Teaching and research laboratories must photograph stained electrophoresis gels before the bands fade. They need a gel documentation cabinet with a camera: a light-tight bench unit that lights the gel, takes the picture and stores it without a separate computer, then hands it over by USB stick or network. Some stains glow orange under 302 nm ultraviolet; others are coloured and need white light. To cut out bands, a trained user in visor and gloves must be able to work on the lit gel outside the cabinet, by a deliberate override that ends when the door is shut.

The cabinet stands on a crowded bench, under a shelf and between other equipment. It is used many times a day with wet gloves, and buffer drips on it. Two people carry it. It is a middle-priced product, and 300 are wanted a year.

| Need | Target or limit |
|---|---|
| Gel or tray | 200 x 200 mm, whole in one picture |
| Zoom | at least 5 to 1, sharp throughout |
| Size, without leads | 520 wide, 450 deep, 700 mm high at most |
| Reach in front while loading | 260 mm at most |
| Gel out for loading | at least 140 of its 200 mm depth |
| Clear door width | at least 250 mm |
| Force to move door or gel surface | 20 N at most |
| Load on gel surface | 20 N, without tipping |
| Ultraviolet | off before the door shows a gap, even with one electrical contact stuck |
| Filters | 50 x 50 x 3 mm glass, changed without tools |
| Mass | 25 kg at most |
| Supply | 230 V by C13 lead; earth bond 0.1 ohm at most |
| Sample surfaces | wiped with water and 70% ethanol |

## Design

## What the bench and the gel decide

Three demands pull against each other. The camera must see 200 mm of gel from under a 700 mm shelf. The door must clear 250 mm in a cabinet 520 mm wide. The lit gel must come out, yet nothing may reach more than 260 mm forward.

The load cases are 20 N on the gel surface with that surface fully out, and a 20 N pull on the door.

| Choice | Option | Worked at the limits | Result |
|---|---|---|---|
| Door | hinged leaf | 250 opening + 2 x 11 lap sweeps 272 mm | over 260 |
| | flat sliding leaf | 272 leaf + 261 travel = 533 mm | over 520 |
| | slatted curtain round a corner | stores along the left wall | chosen |
| Electronics | behind the chamber | 407 + 70 = 477 mm deep | over 450 |
| | bay at the right, 70 mm wide | cabinet 465 mm wide | chosen |
| Loading | tray over a fixed lamp | bands cannot be cut over the light outside | loses |
| | whole light box slides out | light travels with the gel | chosen |

## Seeing 200 mm from 400 mm away

A 1/3 inch sensor (4.8 x 3.6 mm) behind a 6.5 to 39 mm zoom gives a 6 to 1 range. With the gel on its thickest support the distance is about 395 mm, so the short side of the widest picture is 3.6 / 6.5 x 395 = 219 mm.

Such a zoom focuses no nearer than about 1.2 m, which would put the camera through the shelf. A +2 dioptre close-up lens moves the range to between 1 / (1/1.2 + 2) = 0.353 m and 1/2 = 0.5 m. The gel lies inside it, and the zoom works as if the gel were about 2 m away.

The filter sits in a drawer between the close-up lens and the roof. A foam pad above it, squeezed from 8 to 5.8 mm, shuts out light and holds the drawer in place. The drawer passes 1.3 mm below the close-up lens.

## A door that turns a corner

Nineteen slats of 20 mm pitch follow a 40 mm lead slat in grooves 7 mm wide. The grooves cross the front, turn at 40 mm radius and run along the left wall. They are open at both ends, so drips run out.

The lead slat is too wide for the corner, so travel ends where the corner begins: 370 - 40 - 40 = 290 mm. That leaves 279 mm clear between the right jamb and the slat's edge. The light box with its slides, 269 mm wide, passes with 2 mm to spare at the tighter side.

The grip's middle stands 13 mm in front of the groove's. A 20 N pull tries to cock the lead slat with 20 x 13 = 260 N mm, and its 40 mm width turns that into a side force of under 7 N.

## Ultraviolet off before the gap

Shut, the lead slat laps the jamb by 11 mm. A steel keeper on it presses two interlocks, one above the other, whose plungers travel 8 mm, so the contacts part before the slat's edge reaches the jamb.

With a single interlock, a jammed plunger would hold both poles and keep the tubes lit for up to ten minutes. So each of the two relays is fed through one pole of each interlock, and the relay contacts are in series with the light box. Neither one welded contact nor one jammed plunger can keep the tubes lit. A timer drops the second relay after ten minutes. A neon on the front is fed by the same switched mains, so it shows the contacts and not the coils.

Each interlock has a pull-out override. Both are pulled for band cutting, and the closing door pushes them home.

Without a shield, only the user's visor and gloves would then stop the ultraviolet. So a clear polycarbonate shield, which stops 302 nm, stands on the light box's cover. Its legs, 175 mm long, stand beside the lit glass and leave 125 - 3 = 122 mm for the hands. With its rear edge at the front panel, its top reaches 65 mm beyond the glass. That shades a face 450 mm above the glass up to 65 / 122 x 450 = 240 mm in front of it. The shield is lifted off before the box goes back under the lens, and is kept on the roof.

## The light box

Four 8 W tubes at 302 nm lie front to back at 54 mm pitch under a 212 mm square of ultraviolet band-pass glass. The glass is flush with a stainless cover and bedded in silicone, so spills run off over the edge. For coloured stains an opal plate with a phosphor screen lies over the glass and turns the ultraviolet white. The plate is toughened glass, because polycarbonate could be wiped with water only. Its rubber rim, at least 9 mm wide and glued on all round, keeps ethanol off the screen. A white LED board on the rear wall lights from above.

Two full-extension slides of 250 mm carry the box. A rubber-coated magnet stops it under the lens. The cover's front edge is hemmed and overhangs the body, which leaves 20 mm for the fingers.

## Materials and processes for 300 a year

At this volume flat sheet, bends and routed plate need no press tools. Only the two slat sections and the die-cut soft parts pay for simple tooling.

| Pieces | Material | Process | What it asks of the shape |
|---|---|---|---|
| Base, front, rear, partition, roof, track shelf, filter housing | steel DC01, 1.21 mm | laser, bend, powder | one thickness inside each bend, open corners, 0.2 mm for the coat where panels nest |
| Side covers, slide and camera brackets | steel DC01, 1.52 mm | laser, bend where needed, powder | land under each countersink |
| Light box body | steel DC01, 1.21 mm | laser, bend, powder | 0.4 mm a side to its cover |
| Light box cover, window ledges | stainless 304, 1.21 mm | laser, bend, powder | ledge's two bends in one stroke |
| Lamp pan, reflectors | aluminium 5052-H32 | laser, bend, left bright | open ends |
| Slats | aluminium 6063-T6 | extruded, sawn, anodised | 1 mm walls, open socket |
| Tracks, filter drawer | acetal | routed from plate | round inside corners |
| Opal plate | toughened opal glass, 3 mm | cut, ground, then toughened | round corners |
| Shield | clear polycarbonate, 3 mm | cut, bent hot | one thickness inside each bend |
| Corner seals, screen gasket, filter pad | sponge and foam | die-cut | flat, one thickness |

Mass settles the chassis sheet. There is roughly 1 m² of it, so 2 mm sheet would add 0.79 x 7.85 = 6 kg and break the 25 kg limit.

## Bought parts

Camera, lenses, filter, window glass, tubes, holders, ballast, slides, magnets, interlocks, Mini-ITX computer, 8 inch touch screen, 12 V supply, fans and inlets are bought ready-made. Their cut-outs fix the holes in the panels.

## Order of assembly

1. Press the nuts, studs and standoffs into the panels and weld on the earth points.
2. Spot-weld brackets, partition, rear and front panels to the base, then coat.
3. Fit feet, lower track, seals, switches, supply, computer and boards.
4. Wire the lamp pan on the bench, close the light box and run it onto its slides.
5. Stand the linked curtain in the lower track and put the upper track, on its shelf, over it.
6. Screw on the roof with its screen, then the filter housing, camera and filter drawer.
7. Fit the side covers with their earth leads, then test earth, and each interlock with the other's override out. Stand the shield on the roof.

## Check against the brief

| Target | Verdict |
|---|---|
| 200 x 200 in one picture | met: 219 mm on the short side |
| Zoom 5 to 1, sharp | ratio met: 39 / 6.5 = 6; sharpness at both ends to be tested |
| Size | met: 465 wide, about 407 deep over grip and rear switch, 627 mm high with the shield on the roof |
| Reach in front | met: 232.5 mm |
| Gel out | met: 157 of 200 mm |
| Clear door width | met: 279 mm |
| Moving forces | to be tested; estimates are 16 N to free the door and 14 N to free the light box; also to be tested is whether the magnet holds the door against both interlocks' springs, and 20 N shuts it with both overrides out |
| 20 N on the gel surface | met: glass as a 204 mm strip, (20 x 204 / 4) / (204 x 4² / 6) = 1.9 MPa; opal plate across its rim, (20 x 222 / 4) / (222 x 3² / 6) = 3.3 MPa; even annealed glass bears about 7 MPa under lasting load; slides rated 25 kg carry about 6.5 kg |
| No tipping | met: a box of about 4.5 kg plus 20 N at the gel's front edge gives 8 N m about the front feet; the other 18.3 kg, without the shield, gives 18.3 x 9.81 x 0.15 = 27 N m against it |
| Ultraviolet off | to be tested: 8 mm of plunger travel against 11 mm of lap |
| Filters | met: 51 mm seat in a drawer that pulls out by hand |
| Mass | to be weighed; estimate 23.1 kg with the shield; two people find only 12 mm under the base for their fingers, so it needs handles or taller feet |
| Supply, earth bond | C14 inlet fits; bond to be tested, with separate earth leads to the side covers, roof and light box cover |
| Wiping | met for glass, joint, cover and the top of the opal plate; the plate's underside and the polycarbonate shield, which no sample touches, are wiped with water only |
| Light-tight | to be tested by a long exposure in a lit room; pile, foam and sponge close the gaps |
| Picture stored and handed over | disk, front USB and network sockets are drawn; the software isn't shown and has to be proved |
| Drips, daily use with wet gloves | open: the light box's 230 V rocker and the 230 V neon on the front have no stated sealing and must become splash-proof ones; then spill and endurance tests |

Product cost is not costed; whether the price is a middle one has to be worked out from quotes.

These weak spots remain, and the first two must be mended before release:

- The shield is open in front for the hands, and ultraviolet also passes between its top and the upper edge of the door opening, and through the 279 - 244 = 35 mm left beside it. Nothing makes the user put it on. It needs flaps over both gaps, and a switch that keeps the tubes off outside the cabinet unless it is in place. Visor and gloves stay on.
- A jammed interlock plunger goes unnoticed while the other interlock works. It shows only when the other's override, pulled alone, lights the neon. The control board must read each interlock separately and, once either has opened, refuse ultraviolet until both have stood open together, which a jammed one never does.
- The rear 43 mm of a full-size gel stays behind the front panel during loading.
- The curtain can be changed only with the roof and track shelf off.

design.py (build123d, millimetres) builds the pieces and their assembly, and ends with product, the parts list, where each made piece names the folder of its shop programs. Its other words: bodies: what moves as one, the first standing still; joins: how the copies of a body hold; joints: a tree, each at 0 in the pose drawn; flexible: thin and springy; stops: copies that meet at the end of a range; followers: pushed along until they touch; order: each copy with the way it comes from, and how far; show: about six seconds of the product at work; prop: only held or worked on; pushed: stays until it is moved on; carries: the load of its use; yearly: how many are made in a year; spec: the ratings, loads, sizes and flows of such a product; harnesses: wires and cables with their ends, holds and runs, cut to length. Part 1 of 3:

FILE: design.py
"""Gel documentation cabinet. The front is at x = 0, the electronics bay at -y; panels share the cabinet's origin."""
import math

from build123d import *


# Cabinet
DEPTH, WIDTH, FOOT_H, TOP = 390, 465, 12, 502
KNEE, SETBACK = 347, 40.5  # where the fascia starts to lean, and how far it falls back
T, COVER_T = 1.21, 1.52  # sheet of chassis and of covers; every bend has one thickness inside
MID, BEND = T / 2, 2 * T
COAT = 0.2  # room for the powder between nested panels
FLANGE, EDGE, SCREW_PITCH = 14, 5.5, 125.5  # the covers' screws stand EDGE from the rim
SIDE = WIDTH / 2 - COVER_T
SPAN, SETOFF, COVER_R = 228, 18, 2  # half width of floor and roof; how far the partition's flanges end from a corner
FLOOR, CEILING, BACK = FOOT_H + T, TOP - T, DEPTH - T
LEAN = math.atan2(SETBACK, TOP - KNEE)
SLOPE = math.hypot(SETBACK, TOP - KNEE)
FASCIA = Plane((SETBACK / 2, 0, (KNEE + TOP) / 2), (0, -1, 0), (-math.cos(LEAN), 0, math.sin(LEAN)))
OUTLINE = [(0, FOOT_H), (DEPTH, FOOT_H), (DEPTH, TOP), (SETBACK, TOP), (0, KNEE)]
WALL = -160  # chamber face of the partition
BAY = WALL - T
AXIS = 193  # optical axis, on the middle plane
CLEAR, TAP_DRILL = {3: 3.4, 4: 4.5, 5: 5.5}, {3: 2.5, 4: 3.3}
FOOT_SEAT = 3.4  # rubber and washer under a foot's screw
TAP_DEEP, DRILL_DEEP = 11, 13  # blind threads
SINK = 5.5  # head of a countersunk M3 screw
VENT_L, VENT_W, VENT_PITCH, VENTS = 36, 4, 12, 12
GRILLE_PITCH = 6  # slots over the fans

# Roller door
DOOR_X, DOOR_Y, TURN_R, LEG = 12, 217, 40, 370  # the groove's middle: front run, side run, corner, each leg
TRACK_W, TRACK_H, TRACK_RIM, GROOVE, GROOVE_D, FLARE = 23, 12, 4.6, 7, 7, 1
TRACK_L, TRACK_REACH, TRACK_LAND = 320, 53, 9.5  # a straight; each leg of a corner; the screws, from the groove
SHELF, SHELF_W, GUSSET = 331, 24, 20  # underside of the upper track's shelf; its reach beyond the groove
PITCH, SLATS, LEAD, END_PLAY = 20, 19, 40, 1.4
SLAT_T, SLAT_BACK, SLAT_WALL, HOLLOW_Y, HOLLOW_L = 6.4, 2, 1, 10.8, 12
BEAD, SOCKET, NECK, SHOULDER, SWING = 3.8, 4.3, 1.1, 3.7, (-6, 36)
LEAD_HOLLOW = (-24.5, 27)  # middle and length; the grip's screws pass through solid metal
SLAT_Z = FLOOR + TRACK_H - GROOVE_D
SLAT_L = SHELF - TRACK_H + GROOVE_D - SLAT_Z - END_PLAY
SHUT, DOOR_TRAVEL = DOOR_Y - LEG, LEG - TURN_R - LEAD
GRIP_W, GRIP_H, GRIP_L, GRIP_R, GRIP_BACK, GRIP_PITCH = 10, 20, 60, 2, 34, 40  # a finger fits between grip and jamb, close to the groove
GRIP_Z = (FLOOR + SHELF) / 2
JAMBS = (SHUT + 11, SHUT + GRIP_BACK + GRIP_W / 2 + DOOR_TRAVEL)  # the interlocks open before a gap does
SILL, LINTEL = 27, SHELF - TRACK_H
SEAL_W, PILE_H, SEAL_L = 9, 11, LINTEL - FLOOR - TRACK_H  # pile that wipes the slats and keeps light out
TAPE_L, TAPE_W, SILL_TAPE, LINTEL_TAPE = 340, 10, 2, 4  # foam in front of the tracks
CORNER, CORNER_T, CORNER_SQUEEZE, FLOOR_TAPE = 18, 8, 0.8, (6, 4)  # sponge that shuts the panels' bend reliefs
MAGNET_D, MAGNET_H, MAGNET_STUD = 12, 7, 8.5  # over its rubber coat, which is the buffer
MAGNET_CORE = (9, 6.4)
KEEPER_X, KEEPER_LAND = 25, 8  # where magnet and interlocks meet the door's keeper
INTERLOCK_Z, INTERLOCK_CUT, INTERLOCK_TRAVEL, OVERRIDE = (295, 243), (10, 28), 8, 6

# Camera and filter
HOUSING_X, HOUSING_W, HOUSING_H = (157, 286), 84, 22
DECK = TOP + HOUSING_H
CAMERA_L, CAMERA_W, CAMERA_Z, MOUNT_Z, BRACKET_TOP = 36, 32, (597, 619.5), 595, 618.5
MOUNT_D, MOUNT_PITCH, MOUNT_L, MOUNT_DEEP = 25.4, 0.794, 4, 6  # CS mount: the C-mount thread, 12.5 from the sensor
NOSE = AXIS + CAMERA_L / 2
BRACKET_FOOT, BRACKET_W, THROAT, SHOULDER_X, HEEL_Z = (231, 285), 62, 218, 228.5, 530.5
WEB = [(NOSE, CAMERA_Z[0]), (THROAT, CAMERA_Z[0]), (THROAT, DECK + 2 * COVER_T), (BRACKET_FOOT[1], DECK + 2 * COVER_T), (BRACKET_FOOT[1], HEEL_Z),
       (SHOULDER_X, BRACKET_TOP), (NOSE, BRACKET_TOP)]
CAMERA_PLUG_Z, CAMERA_PLUG_CUT, CABLE_X, LENS_HOLE = 602, (13, 11), 259, 40
LENS_CORE, LENS_FRONT = 35, DECK - T - 1  # the lens's nose presses into the foam
FRONT_THREAD, FRONT_DEEP = (35.5, 0.5), 3  # M35.5 x 0.5 filter thread in the focus ring
DIOPTRE_D, DIOPTRE_H, DIOPTRE_SPIGOT = 37.5, 3.5, 2  # close-up lens that brings the gel into the zoom's focusing range
DIOPTRE_GLASS, DIOPTRE_T, DIOPTRE_CLEAR = 33.5, 2.5, 32
RINGS = {"Iris ring": (40.5, 570, 577.3), "Zoom ring": (41, 560.2, 568.6), "Focus ring": (41, 533, 549)}
RING_TURNS = {"zoom": 120, "focus": 110, "iris": 70}
FILTER, FILTER_T, SEAT, SEAT_DEEP, APERTURE = 50, 3, 51, 5.5, 44  # seat for 50 x 50 filter glass
DRAWER_W, DRAWER_T, DRAWER_END, DRAWER_FORK, DRAWER_FRONT_W = 80.5, 15, 279, (232, 59), 100
NOTCH_D, NOTCH_PITCH, RELIEF_D, RELIEF_PITCH = 16, 55, 7, 48
PAD_L, PAD_W, PAD_T = 68, 76, 8  # squeezed by over a quarter, the foam shuts out light and holds the drawer
PAD_HOLE = DIOPTRE_D - 1.5  # the foam closes round the close-up lens
LEAD_IN = 2.5  # chamfers that pass under the foam

# Light box
BOX_L, BOX_W, BOX_X, BOX_Z, BOX_TOP = 316, 250, 200.5, 34, 114
BOX_FRONT, BOX_REAR, BOX_FLOOR = BOX_X - BOX_L / 2, BOX_X + BOX_L / 2, BOX_Z + T
PULL, SKIRT, HEM = 25, 22, 8  # the cover's overhang in front, which leaves 20 for the fingers; its depth; its hem
SIDE_PLAY, REAR_PLAY = 0.4, 1.5  # between the cover's skirts and the body
WINDOW, WINDOW_T, WINDOW_CLEAR, JOINT, BED = 212, 4, 204, 2, 3  # flush with the cover; silicone round and under it
OPENING = WINDOW + 2 * JOINT
LEDGE_L, LEDGE_REACH = 200, 123
PAN_L, PAN_W, PAN_H, PAN_RISE = 311, 212, 30, 35
PAN_Z = BOX_FLOOR + PAN_RISE
TUBE_D, TUBE_L, TUBE_PIN, TUBE_PITCH, TUBE_RISE = 16, 288, 4.75, 54, 15  # T5 tubes with G5 caps
HOLDER_T, HOLDER_CUT = 9, (8, 14)
REFLECTOR_L, REFLECTOR_W, REFLECTOR_V, REFLECTOR_ANGLE, REFLECTOR_T = 270, 50, 26, 20, 0.76
BALLAST, RIVET_HOLE = (150, 40, 20), 3.1
SLIDE_L, SLIDE_H, SLIDE_T, SLIDE_Z, SLIDE_HALF, SLIDE_STOP = 250, 35, 13.1, 59, 125, 2  # 12.7 thick, and the play that slides ask for
CABINET_RAIL_HOLES, DRAWER_RAIL_HOLES = (37, 229), (35, 215)
RAIL_Y, RAIL_X = BOX_W / 2 + SLIDE_T, BOX_FRONT + sum(CABINET_RAIL_HOLES) / 2
RAIL_SEAT_L, ARCH_W, ARCH_H, ARCH_PITCH, WELD_FOOT = 230, 50, 25, 120, 16
CATCH_W, CATCH_Y, CATCH_Z, CATCH_X = 40, -100, 52, BOX_REAR + MAGNET_H
CONVERTER = (300, 240, 3)  # opal plate over a phosphor screen that turns UV to white
PHOSPHOR, PHOSPHOR_T, RIM_T = 220, 1, 1.5  # the rubber rim keeps the screen off the glass and the plate from sliding
CONVERTER_Z = BOX_TOP + RIM_T
GEL = (100, 120, 5)
SHIELD, SHIELD_REACH = (228, 244, 125, 3), 53  # stands over the gel for band cutting; how far its top reaches beyond its legs

# Electrics
PORT_W, PORT_L = 44.45, 158.75  # ATX socket opening
PORTS = Plane((DEPTH, -173.5, 462), (0, -1, 0), (1, 0, 0))  # x across the opening from the board's side, y down it
JACKS = [(10.3, 7.3), (22.9, 7.3)]
NETWORK = [(19.8, 25.4), (19.8, 46.4)]
SERIAL, VIDEO, DC_SOCKET = [(29.1, 74.3), (10, 109.2), (29.1, 109.2)], (10, 74.3), (10.8, 146.3)
SHIELD_HOLES = [(40.2, 14.4), (4.5, 14.4), (4.5, 35.7), (40.2, 58.5), (19.3, 90.8), (4.5, 90.8), (40.2, 154.6), (4.5, 154.6)]
PORT_FACE, PCB = -1.6, 1.6
ITX, ITX_X, ITX_Z, ITX_Y = 170, 217.5, 306, WALL - 16
ITX_HOLES = [(159.84, 163.65), (136.98, 6.17), (4.9, 163.65), (4.9, 6.17)]  # Mini-ITX
HEADERS = {"camera": (4, 148, -1, 0, 12), "screen": (4, 112, -1, 0, 23), "disk": (4, 54, -1, 0, 19), "usb": (4, 22, -1, 0, 12),
           "power": (30, 4, 0, -1, 11), "fan": (115, 4, 0, -1, 8)}  # place on the board, way out, width
START_HEADER = (85, 160)
CONTROL_L, CONTROL_W, CONTROL_HOLES, CONTROL_Y = 110, 64, (100, 54), WALL - 8
CONTROL = Plane((135, CONTROL_Y, 205), (1, 0, 0), (0, -1, 0))
LAMP_L, LAMP_W, LAMP_HOLES, LAMP_Z, LAMP_PLUG = 88, 30, 79, 350, (36, -9)
LAMP = Plane((DEPTH - 6, 0, LAMP_Z), (0, -1, 0), (-1, 0, 0))
SUPPLY, SUPPLY_HOLES = Plane((287, BAY, 175), (-1, 0, 0), (0, -1, 0)), (74, 62)
TERMINALS = {name: 9.5 * (n - 3.5) for n, name in enumerate(("+V", "-V", "PE", "N", "L"))}
DISK, DISK_HOLES = Plane((85, BAY, 355), (1, 0, 0), (0, -1, 0)), (76.6, 61.7)  # 2.5 inch drive
DISK_L, DISK_PLUG = 100, DISK_HOLES[0] / 2 + 14
SCREEN, SCREEN_OPENING, SCREEN_STUDS = (183, 141, 20), (164, 124), (199, 90)
GASKET_W, GASKET_T, GASKET_GAP = 4, 0.8, 0.5  # sponge between the screen's glass and the fascia
PANEL_Y, ROCKER_CUT, USB_CUT, USB_PITCH, TAB_PITCH = -198, (19.2, 13), (15, 8), 30, 7
INLET_CUT, BOX_INLET_CUT, INLET_T, INLET_PITCH = (27.5, 47.5), (27.5, 20), 3, 40
C14 = [(-12.3, -8.3), (12.3, -8.3), (12.3, 3.3), (7.3, 8.3), (-7.3, 8.3), (-12.3, 3.3)]  # mouth of an IEC 60320 inlet
C14_PINS, C14_DEEP = [(-7, -2), (7, -2), (0, 2)], 16.5
CORD_D, BUSH_HOLE, BUSH_FLATS, PLUG_TAIL = 6, 12, 10.8, (-36, 0, 14)  # the light box's cord
BAY_FAN_SIZE, BOX_FAN_SIZE = (50, 15, 40), (80, 25, 71.5)  # side, depth, pitch of the screws
WARNING_D, WARNING_L = 10, 30
ROCKER_TURN, MAINS_TURN = 20, 18
START_D, BOARD_HOLE, BOARD_R = 12, 3.2, 2


def seat(origin, normal, x_dir=None):
    """A place on a face, its z axis along the normal."""
    return Plane(origin=origin, x_dir=x_dir, z_dir=normal).location


def seats(normal, points):
    return [seat(p, normal) for p in points]


def behind(places, depth):
    """The same places on the far side of a stack, facing away from it."""
    return [p * Location((0, 0, -depth), (180, 0, 0)) for p in places]


def raised(places, height):
    return [p * Pos(0, 0, height) for p in places]


def grid(plane, pitches, height=0):
    return [plane.location * Pos(i * pitches[0] / 2, j * pitches[1] / 2, height) for i in (-1, 1) for j in (-1, 1)]


def both_sides(half, points):
    return [seat((x, s * half, z), (0, s, 0)) for s in (-1, 1) for x, z in points]


def on_track(way):
    """The groove's middle, so far from its shut end."""
    straight = LEG - TURN_R
    turn = min(max(way - straight, 0) / TURN_R, math.pi / 2)
    beyond = max(way - straight - TURN_R * math.pi / 2, 0)
    return Vector(DOOR_X + TURN_R * (1 - math.cos(turn)) + beyond, SHUT + min(way, straight) + TURN_R * math.sin(turn), SLAT_Z)


def curtain():
    """Each slat's bead and heading, the door shut."""
    bead = on_track(LEAD)
    for n in range(1, SLATS + 1):
        way = (on_track(LEAD + n * PITCH) - bead).normalized()
        yield bead, math.degrees(math.atan2(way.X, way.Y))
        bead = bead + way * PITCH


UP, DOWN, FORWARD, REARWARD, LEFT, RIGHT = (0, 0, 1), (0, 0, -1), (-1, 0, 0), (1, 0, 0), (0, 1, 0), (0, -1, 0)
CURTAIN = list(curtain())
COLUMNS, ROWS = [63.5 + n * SCREW_PITCH for n in range(3)], [25 + n * SCREW_PITCH for n in range(4)]
RIM = {"Base-1": [(x, FOOT_H + EDGE) for x in COLUMNS],
       "Rear panel-1": [(DEPTH - EDGE, z) for z in ROWS],
       "Front panel-1": [(EDGE, z) for z in ROWS[:3]],
       "Roof-1": [(x, TOP - EDGE) for x in COLUMNS] + [(EDGE / math.cos(LEAN) + (ROWS[3] - KNEE) * math.tan(LEAN), ROWS[3])]}
RIM_NUTS = {panel: behind(both_sides(SIDE, points), T) for panel, points in RIM.items()}
RIGHT_SCREWS, LEFT_SCREWS = (seats((0, s, 0), [(x, s * WIDTH / 2, z) for points in RIM.values() for x, z in points]) for s in (-1, 1))
FEET = seats(UP, [(x, y, FOOT_H) for x in (45, DEPTH - 45) for y in (-190, 190)])
BAY_VENTS, BOX_VENTS = Pos(170, PANEL_Y, FOOT_H), seat((BOX_X, BOX_W / 2, 84), RIGHT, REARWARD)  # the pan's wall shades the box's slots
FASCIA_SCREWS = seats(FORWARD, [(0, y, 340) for y in (-140, 0, 140)])
ROOF_SCREWS = seats(REARWARD, [(DEPTH, y, TOP - 8) for y in (-20, 180)])
SHELF_SCREWS = seats(REARWARD, [(DEPTH, DOOR_Y - 7, 340)])
TRACKS = [Pos(DOOR_X, DOOR_Y, FLOOR), seat((DOOR_X, DOOR_Y, SHELF), DOWN, RIGHT)]  # the upper is the lower one turned over
STRAIGHTS = [Pos(0, -TRACK_REACH - TRACK_L / 2), Pos(TRACK_REACH + TRACK_L / 2) * Rot(0, 0, -90)]
STRAIGHT_PATH = Polyline((0, -TRACK_L / 2), (0, TRACK_L / 2))
CORNER_PATH = FilletPolyline((0, -TRACK_REACH), (0, 0), (TRACK_REACH, 0), radius=TURN_R)
STRAIGHT_HOLES = [Pos(TRACK_LAND, s * (TRACK_L / 2 - 20)) for s in (-1, 1)]
CORNER_HOLES = [Pos(TRACK_LAND, 7 - TRACK_REACH), Pos(TRACK_REACH - 7, -TRACK_LAND)]
TRACK_HOLES = CORNER_HOLES + [straight * hole for straight in STRAIGHTS for hole in STRAIGHT_HOLES]
LOWER_TRACK_SCREWS, UPPER_TRACK_SCREWS = (behind([level * hole for hole in TRACK_HOLES], T) for level in TRACKS)
GRIP = Pos(DOOR_X - SLAT_T / 2, SHUT + GRIP_BACK, GRIP_Z)
GRIP_HOLES = seats(REARWARD, [(0, 0, s * GRIP_PITCH / 2) for s in (-1, 1)])
GRIP_SCREWS = [GRIP * hole for hole in raised(GRIP_HOLES, SLAT_T + COVER_T)]
LEAD_HOLES = [Pos(-on_track(LEAD)) * screw for screw in raised(GRIP_SCREWS, -COVER_T)]
BRACKET_SCREWS = seats(UP, [(x, y, DECK + COVER_T) for x in (240, 279) for y in (-24.5, 24.5)])
CAMERA_SCREWS = seats(REARWARD, [(NOSE + COVER_T, y, 613) for y in (-6.5, 6.5)])
DRAWER_SCREWS = seats(FORWARD, [(HOUSING_X[0] - COVER_T, y, TOP + DRAWER_T / 2) for y in (-33, 33)])
DRAWER_HOLES = raised(DRAWER_SCREWS, -COVER_T)
CABINET_RAIL_SCREWS = behind(both_sides(RAIL_Y, [(BOX_FRONT + x, SLIDE_Z) for x in CABINET_RAIL_HOLES]), 1)
DRAWER_RAIL_SCREWS = both_sides(BOX_W / 2 + 1, [(BOX_FRONT + x, SLIDE_Z) for x in DRAWER_RAIL_HOLES])
BOX_SCREWS = both_sides(BOX_W / 2 + SIDE_PLAY + T, [(AXIS + x, BOX_TOP - 15) for x in (-135, 40)])  # all in reach with the box drawn out
WINDOW_SEAT = Pos(AXIS, 0, BOX_TOP)
PAN_SCREWS = grid(Plane((BOX_X, 0, PAN_Z + T)), (160, 192))
PAN_POSTS = raised(PAN_SCREWS, -T - PAN_RISE)
BALLAST_SEAT = seat((BOX_X, 0, PAN_Z), DOWN, REARWARD)  # under the pan, so that it is wired to the holders on the bench
BALLAST_HOLES = [Pos(s * (BALLAST[0] / 2 - 25), s * (BALLAST[1] / 2 + 7)) for s in (-1, 1)]
BALLAST_STUDS = raised([BALLAST_SEAT * hole for hole in BALLAST_HOLES], -T)
TUBES = [seat((BOX_X, (n - 1.5) * TUBE_PITCH, PAN_Z + T + TUBE_RISE), REARWARD, LEFT) for n in range(4)]
HOLDERS = [seat((BOX_X + s * (TUBE_L + HOLDER_T + 1) / 2, tube.position.Y, PAN_Z + T), UP, (-s, 0, 0)) for s in (-1, 1) for tube in TUBES]
REFLECTORS = [Pos(BOX_X, n * TUBE_PITCH, PAN_Z + T) for n in (-1, 0, 1)]
REFLECTOR_HOLES = [Pos(s * 90, s * (REFLECTOR_W / 2 - 5), REFLECTOR_T) for s in (-1, 1)]
RIVETS = [reflector * hole for reflector in REFLECTORS for hole in REFLECTOR_HOLES]
RAILS = [seat((BOX_FRONT, s * RAIL_Y, SLIDE_Z), (0, -s, 0), FORWARD) for s in (-1, 1)]
CATCHES = [seat((CATCH_X, CATCH_Y, CATCH_Z), FORWARD), seat((KEEPER_X, WALL, GRIP_Z), LEFT)]  # light box, door
COMPUTER = Plane((ITX_X, ITX_Y, ITX_Z), (1, 0, 0), (0, -1, 0))
COMPUTER_SCREWS = [COMPUTER.location * Pos(x, y, PCB) for x, y in ITX_HOLES]
CONTROL_SCREWS = grid(CONTROL, CONTROL_HOLES, PCB)
LAMP_SCREWS = [LAMP.location * Pos(s * LAMP_HOLES / 2, 0, PCB) for s in (-1, 1)]
SUPPLY_SCREWS, DISK_SCREWS = behind(grid(SUPPLY, SUPPLY_HOLES), T), behind(grid(DISK, DISK_HOLES), T)
SCREEN_FIXINGS = behind(grid(FASCIA, SCREEN_STUDS), 0)
START = seat((DEPTH, -208, 481), REARWARD, LEFT)
INLET, BOX_INLET = seat((DEPTH, PANEL_Y, 75), REARWARD, LEFT), seat((BOX_REAR, 90, BOX_Z + 16), REARWARD, LEFT)
INLET_HOLES = [Pos(s * INLET_PITCH / 2, 0, INLET_T) for s in (-1, 1)]
INLET_SCREWS, BOX_INLET_SCREWS = ([inlet * hole for hole in INLET_HOLES] for inlet in (INLET, BOX_INLET))
BUSH = seat((RAIL_X + ARCH_PITCH / 2, BAY, 26), RIGHT, REARWARD)  # half way along the plug's travel
FAN = seat((BACK, PANEL_Y, 240), FORWARD, LEFT)
FAN_SCREWS = behind(grid(Plane(FAN), [BAY_FAN_SIZE[2]] * 2), T)
BOX_FAN = seat((BOX_X, -78, BOX_FLOOR + BOX_FAN_SIZE[1]), DOWN, REARWARD)  # blows up at the pan
BOX_FAN_SCREWS = grid(Plane(BOX_FAN), [BOX_FAN_SIZE[2]] * 2, BOX_FAN_SIZE[1] + T)
USB = seat((T, PANEL_Y, 265), REARWARD, LEFT)
USB_HOLES = [Pos(s * USB_PITCH / 2) for s in (-1, 1)]
USB_SCREWS = behind([USB * hole for hole in USB_HOLES], T)
ROCKERS = {"uv": seat((0, PANEL_Y, 180), FORWARD, UP), "lamp": seat((0, PANEL_Y, 220), FORWARD, UP),
           "box": seat((BOX_FRONT, TUBE_PITCH, BOX_Z + 14.5), FORWARD, LEFT)}
WARNING = seat((0, PANEL_Y, 150), FORWARD, UP)  # lit by the mains that feeds the light box
MAINS_ROCKER = INLET * Pos(0, 14, 1)
INTERLOCKS = [seat((KEEPER_X, WALL, z), LEFT, REARWARD) for z in INTERLOCK_Z]  # one jammed plunger leaves the other to act
EARTH_STUDS = {"Partition-1": seats(RIGHT, [(x, BAY, z) for x, z in ((260, 50), (195, 150), (90, 140), (40, 105), (88, 462))]),
               "Rear panel-1": seats(FORWARD, [(BACK, 130, 465)]), "Light box body-1": seats(UP, [(300, 45, BOX_FLOOR), (235, 108, BOX_FLOOR)])}
EARTH_TABS = {"Roof-1": [seat((175, PANEL_Y - 10, CEILING), DOWN, FORWARD)], "Right cover-1": [seat((95, -SIDE, 95), LEFT, DOWN)],
              "Left cover-1": [seat((300, SIDE, 465), RIGHT, DOWN)], "Light box cover-1": [seat((345, 115, BOX_TOP - T), DOWN, FORWARD)]}
STUD_FOOT, RING_T, TAB_H = 1, 0.8, 4.5  # flange of a weld stud; the lead's ring on it; height of a tab
CLIP_ARM, CLIP_T, WASHER_T = 10.5, 2.4, 0.8
CLIP = seat((BACK, -115, LAMP_Z + LAMP_PLUG[1]), FORWARD, DOWN)
CLIP_STUDS = [CLIP * Pos(CLIP_ARM, 0, -T)]
GROMMETS = {"lamp": seat((345, WALL, 487), LEFT), "screen": seat((55, WALL, 420), LEFT), "camera": seat((150, WALL, 470), LEFT),
            "roof": seat((CABLE_X, 0, TOP), UP), "housing": seat((CABLE_X, 0, DECK), UP)}
GROMMET_SIZES = {"lamp": (12, 8, 3.9), "screen": (30, 24, 5), "camera": (20, 15, 3.5)}  # hole; bore, which passes the plug; cable
HOSTS = {"roof": "Roof-1", "housing": "Filter housing-1", "box rear": "Light box body-1", "box front": "Light box body-1"}  # other grommets and tie mounts: the partition
TIES = {**{name: seat((x, BAY, z), RIGHT, along) for name, (x, z, along) in {
    "inlet": (305, 75, FORWARD), "mains": (215, 115, UP), "cord": (140, 100, DOWN), "switches": (65, 240, FORWARD), "computer": (215, 255, REARWARD),
    "lamp low": (203, 290, UP), "lamp high": (203, 440, UP), "lamp top": (290, 487, REARWARD), "usb": (120, 285, REARWARD), "screen": (135, 420, REARWARD)}.items()},
    "roof": seat((225, -75, CEILING), DOWN, (-1, -1, 0)),
    "box rear": seat((250, 70, BOX_FLOOR), UP, FORWARD), "box front": seat((135, 60, BOX_FLOOR), UP, FORWARD)}
TIE_H = 4.5
CORNERS = [(T / math.cos(LEAN) + (z - KNEE) * math.tan(LEAN), z) for z in (SHELF + FLANGE + CORNER, CEILING)] + [(BACK - CORNER, CEILING)]
CORNER_SEALS = {"Roof-1": [seat((x, SIDE + CORNER_SQUEEZE, z), RIGHT, REARWARD) for x, z in CORNERS],
                "Partition-1": [seat((x, BAY, z), RIGHT, REARWARD) for x, z in [*CORNERS, (BACK - CORNER, FLOOR + CORNER)]]
                + [seat((T + CORNER, BAY, z), RIGHT, FORWARD) for z in (FLOOR, SHELF + FLANGE - CORNER)]}
FLOOR_SEALS = [Pos(x, SIDE - T - FLOOR_TAPE[0] / 2, FLOOR) for x in (T + CORNER / 2, BACK - CORNER / 2)]

# Where each standard fastener goes: pressed ones by the panel that takes them, the others by what they hold
PLACES = {
    "Clinch nut M3": {**RIM_NUTS, "Roof-1": RIM_NUTS["Roof-1"] + behind(ROOF_SCREWS, 2 * T + COAT),
                      "Rear panel-1": RIM_NUTS["Rear panel-1"] + behind(INLET_SCREWS, INLET_T + T),
                      "Track shelf-1": behind(FASCIA_SCREWS, 3 * T + 2 * COAT) + behind(SHELF_SCREWS, 2 * T + COAT),
                      "Light box body-1": behind(BOX_SCREWS, 2 * T + SIDE_PLAY) + behind(BOX_INLET_SCREWS, INLET_T + T)},
    "Clinch nut M4": {"Slide bracket-1": behind(CABINET_RAIL_SCREWS[:2], 1 + COVER_T), "Slide bracket-2": behind(CABINET_RAIL_SCREWS[2:], 1 + COVER_T),
                      "Light box body-1": behind(DRAWER_RAIL_SCREWS, 1 + T)},
    "Clinch nut M5": {"Base-1": raised(FEET, T)},
    "Standoff M3x6": {"Rear panel-1": raised(LAMP_SCREWS, -6 - PCB)},
    "Standoff M3x8": {"Partition-1": raised(CONTROL_SCREWS, -8 - PCB)},
    "Standoff M3x16": {"Partition-1": raised(COMPUTER_SCREWS, -16 - PCB)},
    "Standoff M3x22": {"Roof-1": raised(BRACKET_SCREWS, -22 - T - COVER_T)},
    "Stud M3x8": {"Roof-1": SCREEN_FIXINGS, "Light box body-1": raised(PAN_POSTS, -T), "Lamp pan-1": BALLAST_STUDS},
    "Stud M4x10": {"Rear panel-1": CLIP_STUDS},
    "Earth stud M4x10": EARTH_STUDS,
    "Earth tab": EARTH_TABS,
    "Hexagon standoff": {"pan": PAN_POSTS},
    "Cover screw": {"right": RIGHT_SCREWS, "left": LEFT_SCREWS},
    "Countersunk screw M3x10": {"drawer": DRAWER_SCREWS, "inlet": INLET_SCREWS, "box inlet": BOX_INLET_SCREWS},
    "Lock washer M3": {"supply": SUPPLY_SCREWS},  # keeps the screws within the 2 that they may enter the supply
    "Pan screw M3x4": {"supply": raised(SUPPLY_SCREWS, WASHER_T), "disk": DISK_SCREWS},
    "Pan screw M3x6": {"roof": FASCIA_SCREWS + ROOF_SCREWS, "shelf": SHELF_SCREWS, "camera": CAMERA_SCREWS, "box": BOX_SCREWS, "pan": PAN_SCREWS,
                       "computer": COMPUTER_SCREWS, "control": CONTROL_SCREWS, "lamp": LAMP_SCREWS, "usb": USB_SCREWS},
    "Pan screw M3x8": {"bracket": BRACKET_SCREWS},
    "Pan screw M4x12": {"lower": LOWER_TRACK_SCREWS, "upper": UPPER_TRACK_SCREWS},
    "Pan screw M4x16": {"grip": GRIP_SCREWS},
    "Pan screw M5x8": {"feet": behind(FEET, FOOT_SEAT)},
    "Rail screw": {"cabinet": CABINET_RAIL_SCREWS, "box": DRAWER_RAIL_SCREWS},
    "Fan screw": {"fan": FAN_SCREWS, "box": BOX_FAN_SCREWS},
    "Rivet": {"pan": RIVETS},
    "Lock nut M3": {"screen": raised(SCREEN_FIXINGS, T + 1.2), "ballast": raised(BALLAST_STUDS, T + 1)},
    "Lock nut M4": {"catch": behind(CATCHES, T)},
    "Washer M4": {"clip": raised(CLIP_STUDS, T + CLIP_T)},
    "Lock washer M4": {f"earth {host}": raised(studs, STUD_FOOT + RING_T) for host, studs in EARTH_STUDS.items()},
}
PLACES["Nut M4"] = {use: raised(washers, WASHER_T) for piece in ("Washer M4", "Lock washer M4") for use, washers in PLACES[piece].items()}
PRESSED = {"Clinch nut M3": 4.2, "Clinch nut M4": 5.4, "Clinch nut M5": 6.4, "Standoff M3x6": 4.2, "Standoff M3x8": 4.2, "Standoff M3x16": 5.4,
           "Standoff M3x22": 4.2, "Stud M3x8": 3, "Stud M4x10": 4}  # the hole that each is pressed into
CUT = Mode.SUBTRACT


def block(x, y, z, mode=Mode.ADD):
    """A box between two values on each axis; one number is a width about zero."""
    spans = [sorted(v) if isinstance(v, tuple) else (-v / 2, v / 2) for v in (x, y, z)]
    with Locations(tuple(sum(span) / 2 for span in spans)):
        Box(*[high - low for low, high in spans], mode=mode)


def rod(d, z0, z1, mode=Mode.ADD):
    with Locations((0, 0, (z0 + z1) / 2)):
        Cylinder(d / 2, abs(z1 - z0), mode=mode)


def slab(length, width, t, r):
    with BuildPart() as plate:
        with BuildSketch():
            RectangleRounded(length, width, r)
        extrude(amount=t)
    return plate.part


def fold(along, corners, start, end, t=T):
    """Sheet that runs from start to end along x, y or z; its middle passes through the corners and is bent at each."""
    plane, sign = {"x": (Plane.YZ, 1), "y": (Plane.XZ, -1), "z": (Plane.XY, 1)}[along]
    with BuildPart() as sheet:
        with BuildSketch(plane.offset(sign * start)):
            with BuildLine():
                FilletPolyline(*corners, radius=1.5 * t)
            trace(line_width=t)
        extrude(amount=sign * (end - start), dir=plane.z_dir)
    return sheet.part


def channel(half, level, rim, about=0):
    """Corners of a U between outside faces."""
    return [(about + s * (half - MID), z) for s, z in ((-1, rim), (-1, level), (1, level), (1, rim))]


def pierce(places, d, reach=4):
    with Locations(*places):
        Cylinder(d / 2, 2 * reach, mode=CUT)


def tapped(places, d):
    pierce(places, d, TAP_DEEP)
    pierce(places, TAP_DRILL[d], DRILL_DEEP)


def cut_out(places, size):
    with Locations(*places):
        Box(*size, 8, mode=CUT)


def vents(place, length=VENT_L, count=VENTS):
    with BuildPart() as slots:
        with BuildSketch(Plane(place)):
            with GridLocations(VENT_PITCH, 0, count, 1):
                SlotOverall(length, VENT_W, rotation=90)
        extrude(amount=T)
    return slots.part


def grille(place, d):
    """Slots across a circle."""
    rows = int(d / 2 / GRILLE_PITCH - 0.5)
    with BuildPart() as slots:
        with BuildSketch(Plane(place)):
            for y in range(-rows * GRILLE_PITCH, rows * GRILLE_PITCH + 1, GRILLE_PITCH):
                with Locations((0, y)):
                    SlotOverall(round(2 * math.sqrt(d * d / 4 - y * y)), VENT_W)
        extrude(amount=-T)
    return slots.part


def soft_frame(outside, inside, t, r):
    with BuildPart() as frame:
        with BuildSketch():
            RectangleRounded(*outside, r)
            RectangleRounded(*inside, 1, mode=CUT)
        extrude(amount=t)
    return frame.part


def countersink(places):
    with Locations(*places):
        CounterSinkHole(CLEAR[3] / 2, SINK / 2, depth=2 * COVER_T, counter_sink_angle=90)


def pressed_holes(host):
    for piece, d in PRESSED.items():
        if host in PLACES[piece]:
            pierce(PLACES[piece][host], d, reach=2)


# Cabinet panels
def side_cover(side, screws):
    with BuildPart() as cover:
        with BuildSketch(Plane.XZ.offset(-side * SIDE)) as outline:
            Polygon(*OUTLINE, align=None)
            fillet(outline.vertices(), COVER_R)
        extrude(amount=COVER_T, dir=(0, side, 0))
        countersink(screws)
    return cover.part


def make_right_cover():
    return side_cover(-1, RIGHT_SCREWS)


def make_left_cover():
    return side_cover(1, LEFT_SCREWS)


def make_base():
    with BuildPart() as base:
        add(fold("y", channel(DEPTH / 2 - T, FOOT_H + MID, FOOT_H + FLANGE, DEPTH / 2), -SPAN, SPAN))
        add(fold("x", channel(SIDE, FOOT_H + MID, FOOT_H + FLANGE), FLANGE + 1, DEPTH - FLANGE - 1))
        add(vents(BAY_VENTS), mode=CUT)
        pierce(LOWER_TRACK_SCREWS, CLEAR[4])
        pressed_holes("Base-1")
    return base.part


def make_rear_panel():
    with BuildPart() as panel:
        add(fold("z", [(x, y) for y, x in channel(SIDE, DEPTH - MID, DEPTH - FLANGE)], FOOT_H, TOP))
        cut_out([PORTS.location * Pos(PORT_W / 2, PORT_L / 2)], (PORT_W, PORT_L))
        cut_out([INLET], INLET_CUT)
        add(grille(FAN, BAY_FAN_SIZE[0] - 6), mode=CUT)
        pierce([START], START_D + 0.2)
        pierce([COMPUTER_SCREWS[0] * Pos(0, 0, SIDE + ITX_Y - PCB)], 9)  # lets the driver pass the flange
        pierce(FAN_SCREWS, CLEAR[5])
        pierce(ROOF_SCREWS + SHELF_SCREWS, CLEAR[3])
        pressed_holes("Rear panel-1")
    return panel.part


def make_front_panel():
    with BuildPart() as panel:
        add(fold("z", [(x, y) for y, x in channel(SIDE, MID, FLANGE)], FOOT_H, KNEE))
        with BuildSketch(Plane.YZ):
            with Locations((sum(JAMBS) / 2, (SILL + LINTEL) / 2)):
                RectangleRounded(JAMBS[1] - JAMBS[0], LINTEL - SILL, 3)
        extrude(amount=T, mode=CUT)
        cut_out([ROCKERS["uv"], ROCKERS["lamp"]], ROCKER_CUT)
        cut_out([USB], USB_CUT)
        pierce([WARNING], WARNING_D + 0.2)
        pierce(FASCIA_SCREWS + USB_SCREWS, CLEAR[3])
        pressed_holes("Front panel-1")
    return panel.part


def make_roof():
    def on_slope(z):
        return MID / math.cos(LEAN) + (z - KNEE) * math.tan(LEAN)

    lip, tail = T + COAT + MID, BACK - COAT - MID
    knee = KNEE + (lip - on_slope(KNEE)) / math.tan(LEAN)
    section = [(lip, SHELF + 2), (lip, knee), (on_slope(TOP - MID), TOP - MID), (tail, TOP - MID), (tail, TOP - FLANGE)]
    with BuildPart() as roof:
        add(fold("y", section, -SPAN, SPAN))
        add(fold("x", channel(SIDE, TOP - MID, TOP - FLANGE), SETBACK + 10, DEPTH - FLANGE - 1))
        add(fold("y", channel(SIDE, -MID, -FLANGE), 12 - SLOPE / 2, SLOPE / 2 - FLANGE).moved(FASCIA.location))
        cut_out([FASCIA.location], SCREEN_OPENING)
        cut_out([START], (20, 20))  # clears the start button's nut
        pierce([Pos(AXIS, 0, TOP)], APERTURE + 2)
        pierce([GROMMETS["roof"]], GROMMET_SIZES["camera"][0])
        pierce(FASCIA_SCREWS, CLEAR[3])
        pressed_holes("Roof-1")
    return roof.part


def make_partition():
    def flange(sign):
        return [(WALL - MID, FLANGE), (WALL - MID, T + MID), (WALL - MID + sign * FLANGE, T + MID)]

    with BuildPart() as partition:
        with BuildSketch(Plane.XZ.offset(-WALL)):
            Polygon(*OUTLINE, align=None)
            offset(amount=-BEND - T, kind=Kind.INTERSECTION)
        extrude(amount=T)
        add(fold("x", flange(-1), SETOFF, DEPTH - SETOFF).moved(Pos(0, 0, FOOT_H)))
        add(fold("x", [(y, TOP - z) for y, z in flange(-1)], SETBACK + SETOFF / 2, DEPTH - SETOFF))
        add(fold("z", [(x, y) for y, x in flange(-1)], FOOT_H + SETOFF, SHELF - 2))
        add(fold("z", [(DEPTH - x, y) for y, x in flange(1)], FOOT_H + SETOFF, TOP - SETOFF))
        add(fold("y", [(-y, -z) for y, z in flange(-1)], FLANGE - SLOPE / 2, SLOPE / 2 - SETOFF / 2).moved(FASCIA.location))
        cut_out(INTERLOCKS, INTERLOCK_CUT)
        for name, (hole, *_) in GROMMET_SIZES.items():
            pierce([GROMMETS[name]], hole)
        with BuildSketch(Plane(BUSH)):
            Circle(BUSH_HOLE / 2)
            Rectangle(BUSH_HOLE, BUSH_FLATS, mode=Mode.INTERSECT)
        extrude(amount=-T, mode=CUT)
        pierce(SUPPLY_SCREWS + DISK_SCREWS, CLEAR[3])
        pierce(CATCHES[1:], CLEAR[4])
        pressed_holes("Partition-1")
    return partition.part


def make_slide_bracket():
    """Its wall stands on y = 0, the feet point to +y; the cord passes between them."""
    holes, mid = (CABINET_RAIL_HOLES[1] - CABINET_RAIL_HOLES[0]) / 2, COVER_T / 2
    with BuildPart() as bracket:
        add(fold("x", [(mid, SLIDE_Z + SLIDE_H / 2 - FLOOR), (mid, mid), (WELD_FOOT, mid)], -RAIL_SEAT_L / 2, RAIL_SEAT_L / 2, COVER_T))
        with BuildSketch(Plane.XZ):
            with GridLocations(ARCH_PITCH, 0, 2, 1):
                RectangleRounded(ARCH_W, 2 * ARCH_H, ARCH_H / 4)
        extrude(amount=WELD_FOOT, both=True, mode=CUT)
        pierce(seats(LEFT, [(s * holes, 0, SLIDE_Z - FLOOR) for s in (-1, 1)]), PRESSED["Clinch nut M4"])
    return bracket.part


def make_catch_bracket():
    """A step from the floor to the rear panel, so that the magnet can stop the light box."""
    tread, wall = CATCH_Z + 11 - FLOOR, BACK - CATCH_X - MID
    with BuildPart() as bracket:
        add(fold("y", [(T - WELD_FOOT, MID), (MID, MID), (MID, tread), (wall, tread), (wall, tread + WELD_FOOT)], -CATCH_W / 2, CATCH_W / 2))
        pierce([seat((0, 0, CATCH_Z - FLOOR), FORWARD)], CLEAR[4])
    return bracket.part


# Door
def make_track_shelf():
    level, rim, right, left = SHELF + MID, SHELF + FLANGE, SHUT - 5, DOOR_Y + 10
    front, rear = 2 * (T + COAT) + MID, BACK - COAT - MID
    with BuildPart() as shelf:
        add(fold("y", [(front, rim), (front, level), (DOOR_X + SHELF_W, level)], right, left - BEND))
        add(fold("y", [(DOOR_X, level), (rear, level), (rear, rim)], DOOR_Y - SHELF_W, left - BEND))
        add(fold("x", [(DOOR_Y, level), (left - MID, level), (left - MID, rim)], DOOR_X, DEPTH - DOOR_X))
        with BuildSketch(Plane.XY.offset(SHELF)):  # gusset over the bend of the track
            x, y = DOOR_X + SHELF_W, DOOR_Y - SHELF_W
            Polygon((x, y), (x, y - GUSSET), (x + GUSSET, y), align=None)
        extrude(amount=T)
        pierce(UPPER_TRACK_SCREWS, CLEAR[4])
        pressed_holes("Track shelf-1")
    return shelf.part


def groove(path):
    """Open and flared at both ends, so that drips run out and no slat catches at a joint."""
    with BuildSketch() as outline:
        trace(path, line_width=GROOVE)
        with Locations(path @ 0 - (path % 0) * GROOVE / 2, path @ 1 + (path % 1) * GROOVE / 2):
            RegularPolygon(GROOVE + FLARE, 4)
    return outline.sketch


def track(path, holes):
    with BuildPart() as strip:
        with BuildSketch():
            trace(path.offset_2d((TRACK_W - GROOVE) / 2 - TRACK_RIM, side=Side.RIGHT, closed=False), line_width=TRACK_W)
        extrude(amount=TRACK_H)
        with BuildSketch(Plane.XY.offset(TRACK_H)):
            add(groove(path))
        extrude(amount=-GROOVE_D, mode=CUT)
        chamfer(strip.edges().group_by(Axis.Z)[-1], FLARE)
        pierce(holes, 4, reach=TRACK_H)
    return strip.part


def make_door_track():
    return track(STRAIGHT_PATH, STRAIGHT_HOLES)


def make_corner_track():
    return track(CORNER_PATH, CORNER_HOLES)


def socket_room():
    """Takes the next slat's bead and lets its neck swing."""
    with BuildSketch() as room:
        Circle(SOCKET / 2)
        with Locations(Rot(0, 0, -sum(SWING) / 2)):
            Polygon((-0.6, 0), (0.6, 0), (2.4, 4.5), (-2.4, 4.5), align=None)
    return room.sketch


def make_slat():
    core = SLAT_T / 2 + SLAT_BACK - 2 * SLAT_WALL
    with BuildPart() as slat:
        with BuildSketch() as section:
            Polygon((-SLAT_T / 2, SHOULDER), (SLAT_BACK, SHOULDER), (SLAT_BACK, PITCH), (-SLAT_T / 2, PITCH), align=None)
            fillet(section.vertices().group_by(Axis.Y)[0], 1)
            Circle(BEAD / 2)
            Rectangle(NECK, SHOULDER, align=(Align.CENTER, Align.MIN))
            with Locations((0, PITCH)):
                Circle(SLAT_T / 2)
                add(socket_room(), mode=CUT)
            with Locations(((SLAT_BACK - SLAT_T / 2) / 2, HOLLOW_Y)):
                RectangleRounded(core, HOLLOW_L, 0.6, mode=CUT)
        extrude(amount=SLAT_L)
    return slat.part


def make_lead_slat():
    with BuildPart() as slat:
        with BuildSketch() as section:
            Rectangle(SLAT_T, LEAD, align=(Align.CENTER, Align.MAX))
            fillet(section.vertices().group_by(Axis.Y)[0], 2)
            Circle(SLAT_T / 2)
            add(socket_room(), mode=CUT)
            with Locations((0, LEAD_HOLLOW[0])):
                SlotOverall(LEAD_HOLLOW[1], SLAT_T - 3, rotation=90, mode=CUT)
        extrude(amount=SLAT_L)
        pierce(LEAD_HOLES, CLEAR[4], reach=SLAT_T + 1)
    return slat.part


def make_door_grip():
    with BuildPart() as grip:
        with BuildSketch(Plane.XY.offset(-GRIP_L / 2)):
            with Locations((-GRIP_H / 2, 0)):
                RectangleRounded(GRIP_H, GRIP_W, GRIP_R)
        extrude(amount=GRIP_L)
        tapped(GRIP_HOLES, 4)
    return grip.part


def make_door_keeper():
    """Steel angle on the lead slat: the magnet holds it, and it presses both interlocks."""
    t = COVER_T
    leg, face = DOOR_X + (SLAT_T + t) / 2, WALL + MAGNET_H + t / 2
    with BuildPart() as keeper:
        add(fold("z", [(leg, SHUT + LEAD), (leg, face), (KEEPER_X + KEEPER_LAND, face)],
                 GRIP_Z - GRIP_PITCH / 2 - KEEPER_LAND, max(INTERLOCK_Z) + KEEPER_LAND, t))
        pierce(GRIP_SCREWS, CLEAR[4])
    return keeper.part


def make_door_seal():
    with BuildPart() as seal:
        block(SEAL_L - 2, SEAL_W, (0, 1.3))  # the backing ends above the base's flange
        block(SEAL_L, SEAL_W, (1.3, PILE_H))
    return seal.part


def make_foam_tape(length, width, t):
    with BuildPart() as tape:
        block(length, width, (0, t))
    return tape.part


def make_corner_seal():
    """One corner is square, the next takes the fascia's lean."""
    with BuildPart() as seal:
        with BuildSketch() as outline:
            Polygon((0, 0), (-CORNER * math.tan(LEAN), -CORNER), (CORNER, -CORNER), (CORNER, 0), align=None)
            fillet(outline.vertices(), T)
        extrude(amount=CORNER_T)
    return seal.part


# Filter and camera mount
def make_filter_housing():
    front, rear = HOUSING_X
    with BuildPart() as housing:
        add(fold("x", channel(HOUSING_W / 2, DECK - MID, TOP), front, rear - BEND))
        add(fold("y", [(AXIS, DECK - MID), (rear - MID, DECK - MID), (rear - MID, TOP)], BEND - HOUSING_W / 2, HOUSING_W / 2 - BEND))
        for s in (-1, 1):  # the side walls run on to shade the rear corners
            block((rear - BEND, rear), (s * HOUSING_W / 2, s * (HOUSING_W / 2 - T)), (TOP, DECK - BEND - T))
        pierce([Pos(AXIS, 0, DECK)], LENS_HOLE)
        pierce([GROMMETS["housing"]], GROMMET_SIZES["camera"][0])
        pierce(BRACKET_SCREWS, CLEAR[3])
    return housing.part


def make_filter_pad():
    with BuildPart() as pad:
        with BuildSketch():
            RectangleRounded(PAD_L, PAD_W, 2)
            Circle(PAD_HOLE / 2, mode=CUT)
        extrude(amount=PAD_T)
    return pad.part


def make_filter_drawer():
    fork, gap = DRAWER_FORK
    with BuildPart() as drawer:
        with BuildSketch(Plane.XY.offset(TOP)) as outline:
            with Locations(((HOUSING_X[0] + DRAWER_END) / 2, 0)):
                Rectangle(DRAWER_END - HOUSING_X[0], DRAWER_W)
            fillet(outline.vertices().group_by(Axis.X)[-1], 3)
            with Locations((DRAWER_END, 0)):  # passes the bracket's standoffs and the cable
                RectangleRounded(2 * (DRAWER_END - fork), gap, 4, mode=CUT)
            with Locations((AXIS, 0)):
                Circle(APERTURE / 2, mode=CUT)
        extrude(amount=DRAWER_T)
        chamfer(drawer.faces().sort_by(Axis.Z)[-1].outer_wire().edges(), LEAD_IN)
        top = Plane((AXIS, 0, TOP + DRAWER_T))
        with BuildSketch(top):
            RectangleRounded(SEAT + 2 * LEAD_IN, SEAT + 2 * LEAD_IN, LEAD_IN + 1)
        extrude(amount=-LEAD_IN, taper=45, mode=CUT)
        with BuildSketch(top):
            Rectangle(SEAT, SEAT)
            with GridLocations(RELIEF_PITCH, RELIEF_PITCH, 2, 2):  # reliefs for the glass's corners
                Circle(RELIEF_D / 2)
            with GridLocations(0, NOTCH_PITCH, 1, 2):  # finger notches; the glass lies on an unbroken land
                Circle(NOTCH_D / 2)
        extrude(amount=-SEAT_DEEP, mode=CUT)
        tapped(DRAWER_HOLES, 3)
    return drawer.part


def make_drawer_front():
    with BuildPart() as front:
        with BuildSketch(Plane.YZ.offset(HOUSING_X[0])):
            with Locations((0, (TOP + DECK) / 2 + 0.6)):
                RectangleRounded(DRAWER_FRONT_W, HOUSING_H, 2)
        extrude(amount=-COVER_T)
        countersink(DRAWER_SCREWS)
    return front.part


def make_filter():
    return slab(FILTER, FILTER, FILTER_T, 1)

def make_camera_bracket():
    t, half = COVER_T, CAMERA_W / 2
    web, face, sole = half - t / 2, NOSE + t / 2, DECK + t / 2
    with BuildPart() as bracket:
        add(fold("z", [(THROAT, -web), (face, -web), (face, web), (THROAT, web)], CAMERA_Z[0], BRACKET_TOP, t))
        for s in (-1, 1):
            with BuildSketch(Plane.XZ.offset(s * half)):
                Polygon(*[(max(x, NOSE + 2 * t), z) for x, z in WEB], align=None)
            extrude(amount=t, dir=(0, s, 0))
            add(fold("x", [(s * web, HEEL_Z), (s * web, sole), (s * BRACKET_W / 2, sole)], *BRACKET_FOOT, t))
        cut_out([seat((NOSE, 0, CAMERA_PLUG_Z - 1), REARWARD, LEFT)], CAMERA_PLUG_CUT)
        pierce(CAMERA_SCREWS, CLEAR[3])
        pierce(BRACKET_SCREWS, CLEAR[3])
    return bracket.part


# Light box
def make_light_box_body():
    with BuildPart() as body:
        add(fold("x", channel(BOX_W / 2, BOX_Z + MID, BOX_TOP - BEND), BOX_FRONT + BEND, BOX_REAR - BEND))
        add(fold("y", channel(BOX_L / 2, BOX_Z + MID, BOX_TOP - T, BOX_X), BEND - BOX_W / 2, BOX_W / 2 - BEND))
        for s in (-1, 1):  # the side walls run on to shade the corners
            block((BOX_FRONT, BOX_REAR), (s * BOX_W / 2, s * (BOX_W / 2 - T)), (BOX_Z + BEND + T, BOX_TOP - BEND))
        add(vents(BOX_VENTS, 12, 20), mode=CUT)
        add(grille(raised([BOX_FAN], BOX_FAN_SIZE[1] + T)[0], BOX_FAN_SIZE[0] - 6), mode=CUT)
        cut_out([ROCKERS["box"]], ROCKER_CUT)
        cut_out([BOX_INLET], BOX_INLET_CUT)
        pierce(BOX_FAN_SCREWS, CLEAR[5])
        pressed_holes("Light box body-1")
    return body.part


def make_light_box_cover():
    front, rear, level, rim = BOX_FRONT - PULL, BOX_REAR + REAR_PLAY + T, BOX_TOP - MID, BOX_TOP - SKIRT
    half = BOX_W / 2 - T
    with BuildPart() as cover:
        add(fold("x", channel(BOX_W / 2 + SIDE_PLAY + T, level, rim), front + 2 * BEND + T, rear - BEND))
        add(fold("y", channel((rear - front) / 2, level, rim + BEND, (rear + front) / 2), -half, half))
        with BuildSketch(Plane.XZ):  # the pull's edge is hemmed
            with BuildLine():
                curl = CenterArc((front + BEND, rim + BEND), T + MID, 180, 180)
                PolarLine(curl @ 1, HEM - BEND, 90)
            trace(line_width=T)
        extrude(amount=half, both=True)
        cut_out([WINDOW_SEAT], (OPENING, OPENING))
        pierce(BOX_SCREWS, CLEAR[3])
    return cover.part


def make_window_ledge():
    """Spot-welded under the cover, it steps down to carry one edge of the glass."""
    top, low, step = -T - MID, -WINDOW_T - BED - MID, OPENING / 2 + MID
    return fold("x", [(WINDOW_CLEAR / 2, low), (step, low), (step, top), (LEDGE_REACH, top)], -LEDGE_L / 2, LEDGE_L / 2)


def make_window():
    return slab(WINDOW, WINDOW, WINDOW_T, 1).moved(Pos(0, 0, -WINDOW_T))


def make_window_seal():
    """The glass's bed and the joint round it, struck off level."""
    with BuildPart() as seal:
        block(OPENING, OPENING, (-WINDOW_T - BED, 0))
        fillet(seal.edges().group_by(Axis.Z)[0], T)
        block(WINDOW_CLEAR, WINDOW_CLEAR, (-WINDOW_T - BED, 0), CUT)
        add(make_window(), mode=CUT)
    return seal.part


def make_lamp_pan():
    with BuildPart() as pan:
        add(fold("x", channel(PAN_W / 2, PAN_Z + MID, PAN_Z + PAN_H), BOX_X - PAN_L / 2, BOX_X + PAN_L / 2))
        cut_out(HOLDERS, HOLDER_CUT)
        pierce(PAN_SCREWS, CLEAR[3])
        pierce(RIVETS, RIVET_HOLE)
        pressed_holes("Lamp pan-1")
    return pan.part


def make_reflector():
    foot, ridge = REFLECTOR_T / 2, REFLECTOR_T / 2 + REFLECTOR_V / 2 * math.tan(math.radians(REFLECTOR_ANGLE))
    section = [(-REFLECTOR_W / 2, foot), (-REFLECTOR_V / 2, foot), (0, ridge), (REFLECTOR_V / 2, foot), (REFLECTOR_W / 2, foot)]
    with BuildPart() as reflector:
        add(fold("x", section, -REFLECTOR_L / 2, REFLECTOR_L / 2, REFLECTOR_T))
        pierce(REFLECTOR_HOLES, RIVET_HOLE)
    return reflector.part


def make_converter_plate():
    return slab(*CONVERTER, 5)


def make_converter_rim():
    return soft_frame(CONVERTER[:2], [PHOSPHOR + 2] * 2, RIM_T, 5)


def make_phosphor_screen():
    return slab(PHOSPHOR, PHOSPHOR, PHOSPHOR_T, 1)


def make_gel():
    return slab(*GEL, 1)


def make_uv_shield():
    """Kept on the roof, where its legs clear the filter drawer and its top the camera."""
    length, width, height, t = SHIELD
    side, level = (width - t) / 2, height - t / 2
    with BuildPart() as shield:
        add(fold("y", [(-side, 0), (-side, level), (side, level), (side, 0)], 0, length, t))
        block(width + 2, (-1, SHIELD_REACH), (-1, height - 2 * t), CUT)
    return shield.part


# Boards
def make_control_board():
    with BuildPart() as board:
        add(slab(CONTROL_L, CONTROL_W, PCB, BOARD_R))
        pierce(grid(Plane.XY, CONTROL_HOLES), BOARD_HOLE)
    return board.part


def make_lamp_board():
    with BuildPart() as board:
        add(slab(LAMP_L, LAMP_W, PCB, BOARD_R))
        pierce([(s * LAMP_HOLES / 2, 0) for s in (-1, 1)], BOARD_HOLE)
    return board.part


# Bought: optics
def make_camera():
    low, high = CAMERA_Z
    with BuildPart() as camera:
        block((AXIS - CAMERA_L / 2, NOSE), CAMERA_W, CAMERA_Z)
        chamfer(camera.edges().filter_by(Axis.Z), 1)
        for s in (-1, 1):  # waist between the two end plates
            block((AXIS - CAMERA_L / 2, NOSE), (s * CAMERA_W / 2, s * (CAMERA_W / 2 - 0.5)), (low + 6.5, high - 5.5), CUT)
        block((AXIS - CAMERA_L / 2, AXIS - CAMERA_L / 2 + 0.5), CAMERA_W, (low + 6.5, high - 5.5), CUT)
        pierce(both_sides(CAMERA_W / 2, [(AXIS + x, z) for x in (-8, 8) for z in (low + 3.3, high - 2.8)] + [(AXIS, low + 3.3)]), 2, reach=2)
        pierce(raised(CAMERA_SCREWS, -COVER_T), 3, reach=6)
        cut_out([seat((NOSE, 0, CAMERA_PLUG_Z), REARWARD, LEFT)], (7.5, 3))
        with Locations((AXIS, 0, MOUNT_Z)):
            rod(MOUNT_D + 3, 0, MOUNT_DEEP, CUT)
            rod(10, 0, 12.5, CUT)
    return camera.part


def make_camera_mount():
    with BuildPart() as mount:
        rod(CAMERA_W, 0, CAMERA_Z[0] - MOUNT_Z)
        rod(MOUNT_D + 3, 0, MOUNT_DEEP)
        rod(MOUNT_D, 0, MOUNT_DEEP, CUT)
    return mount.part
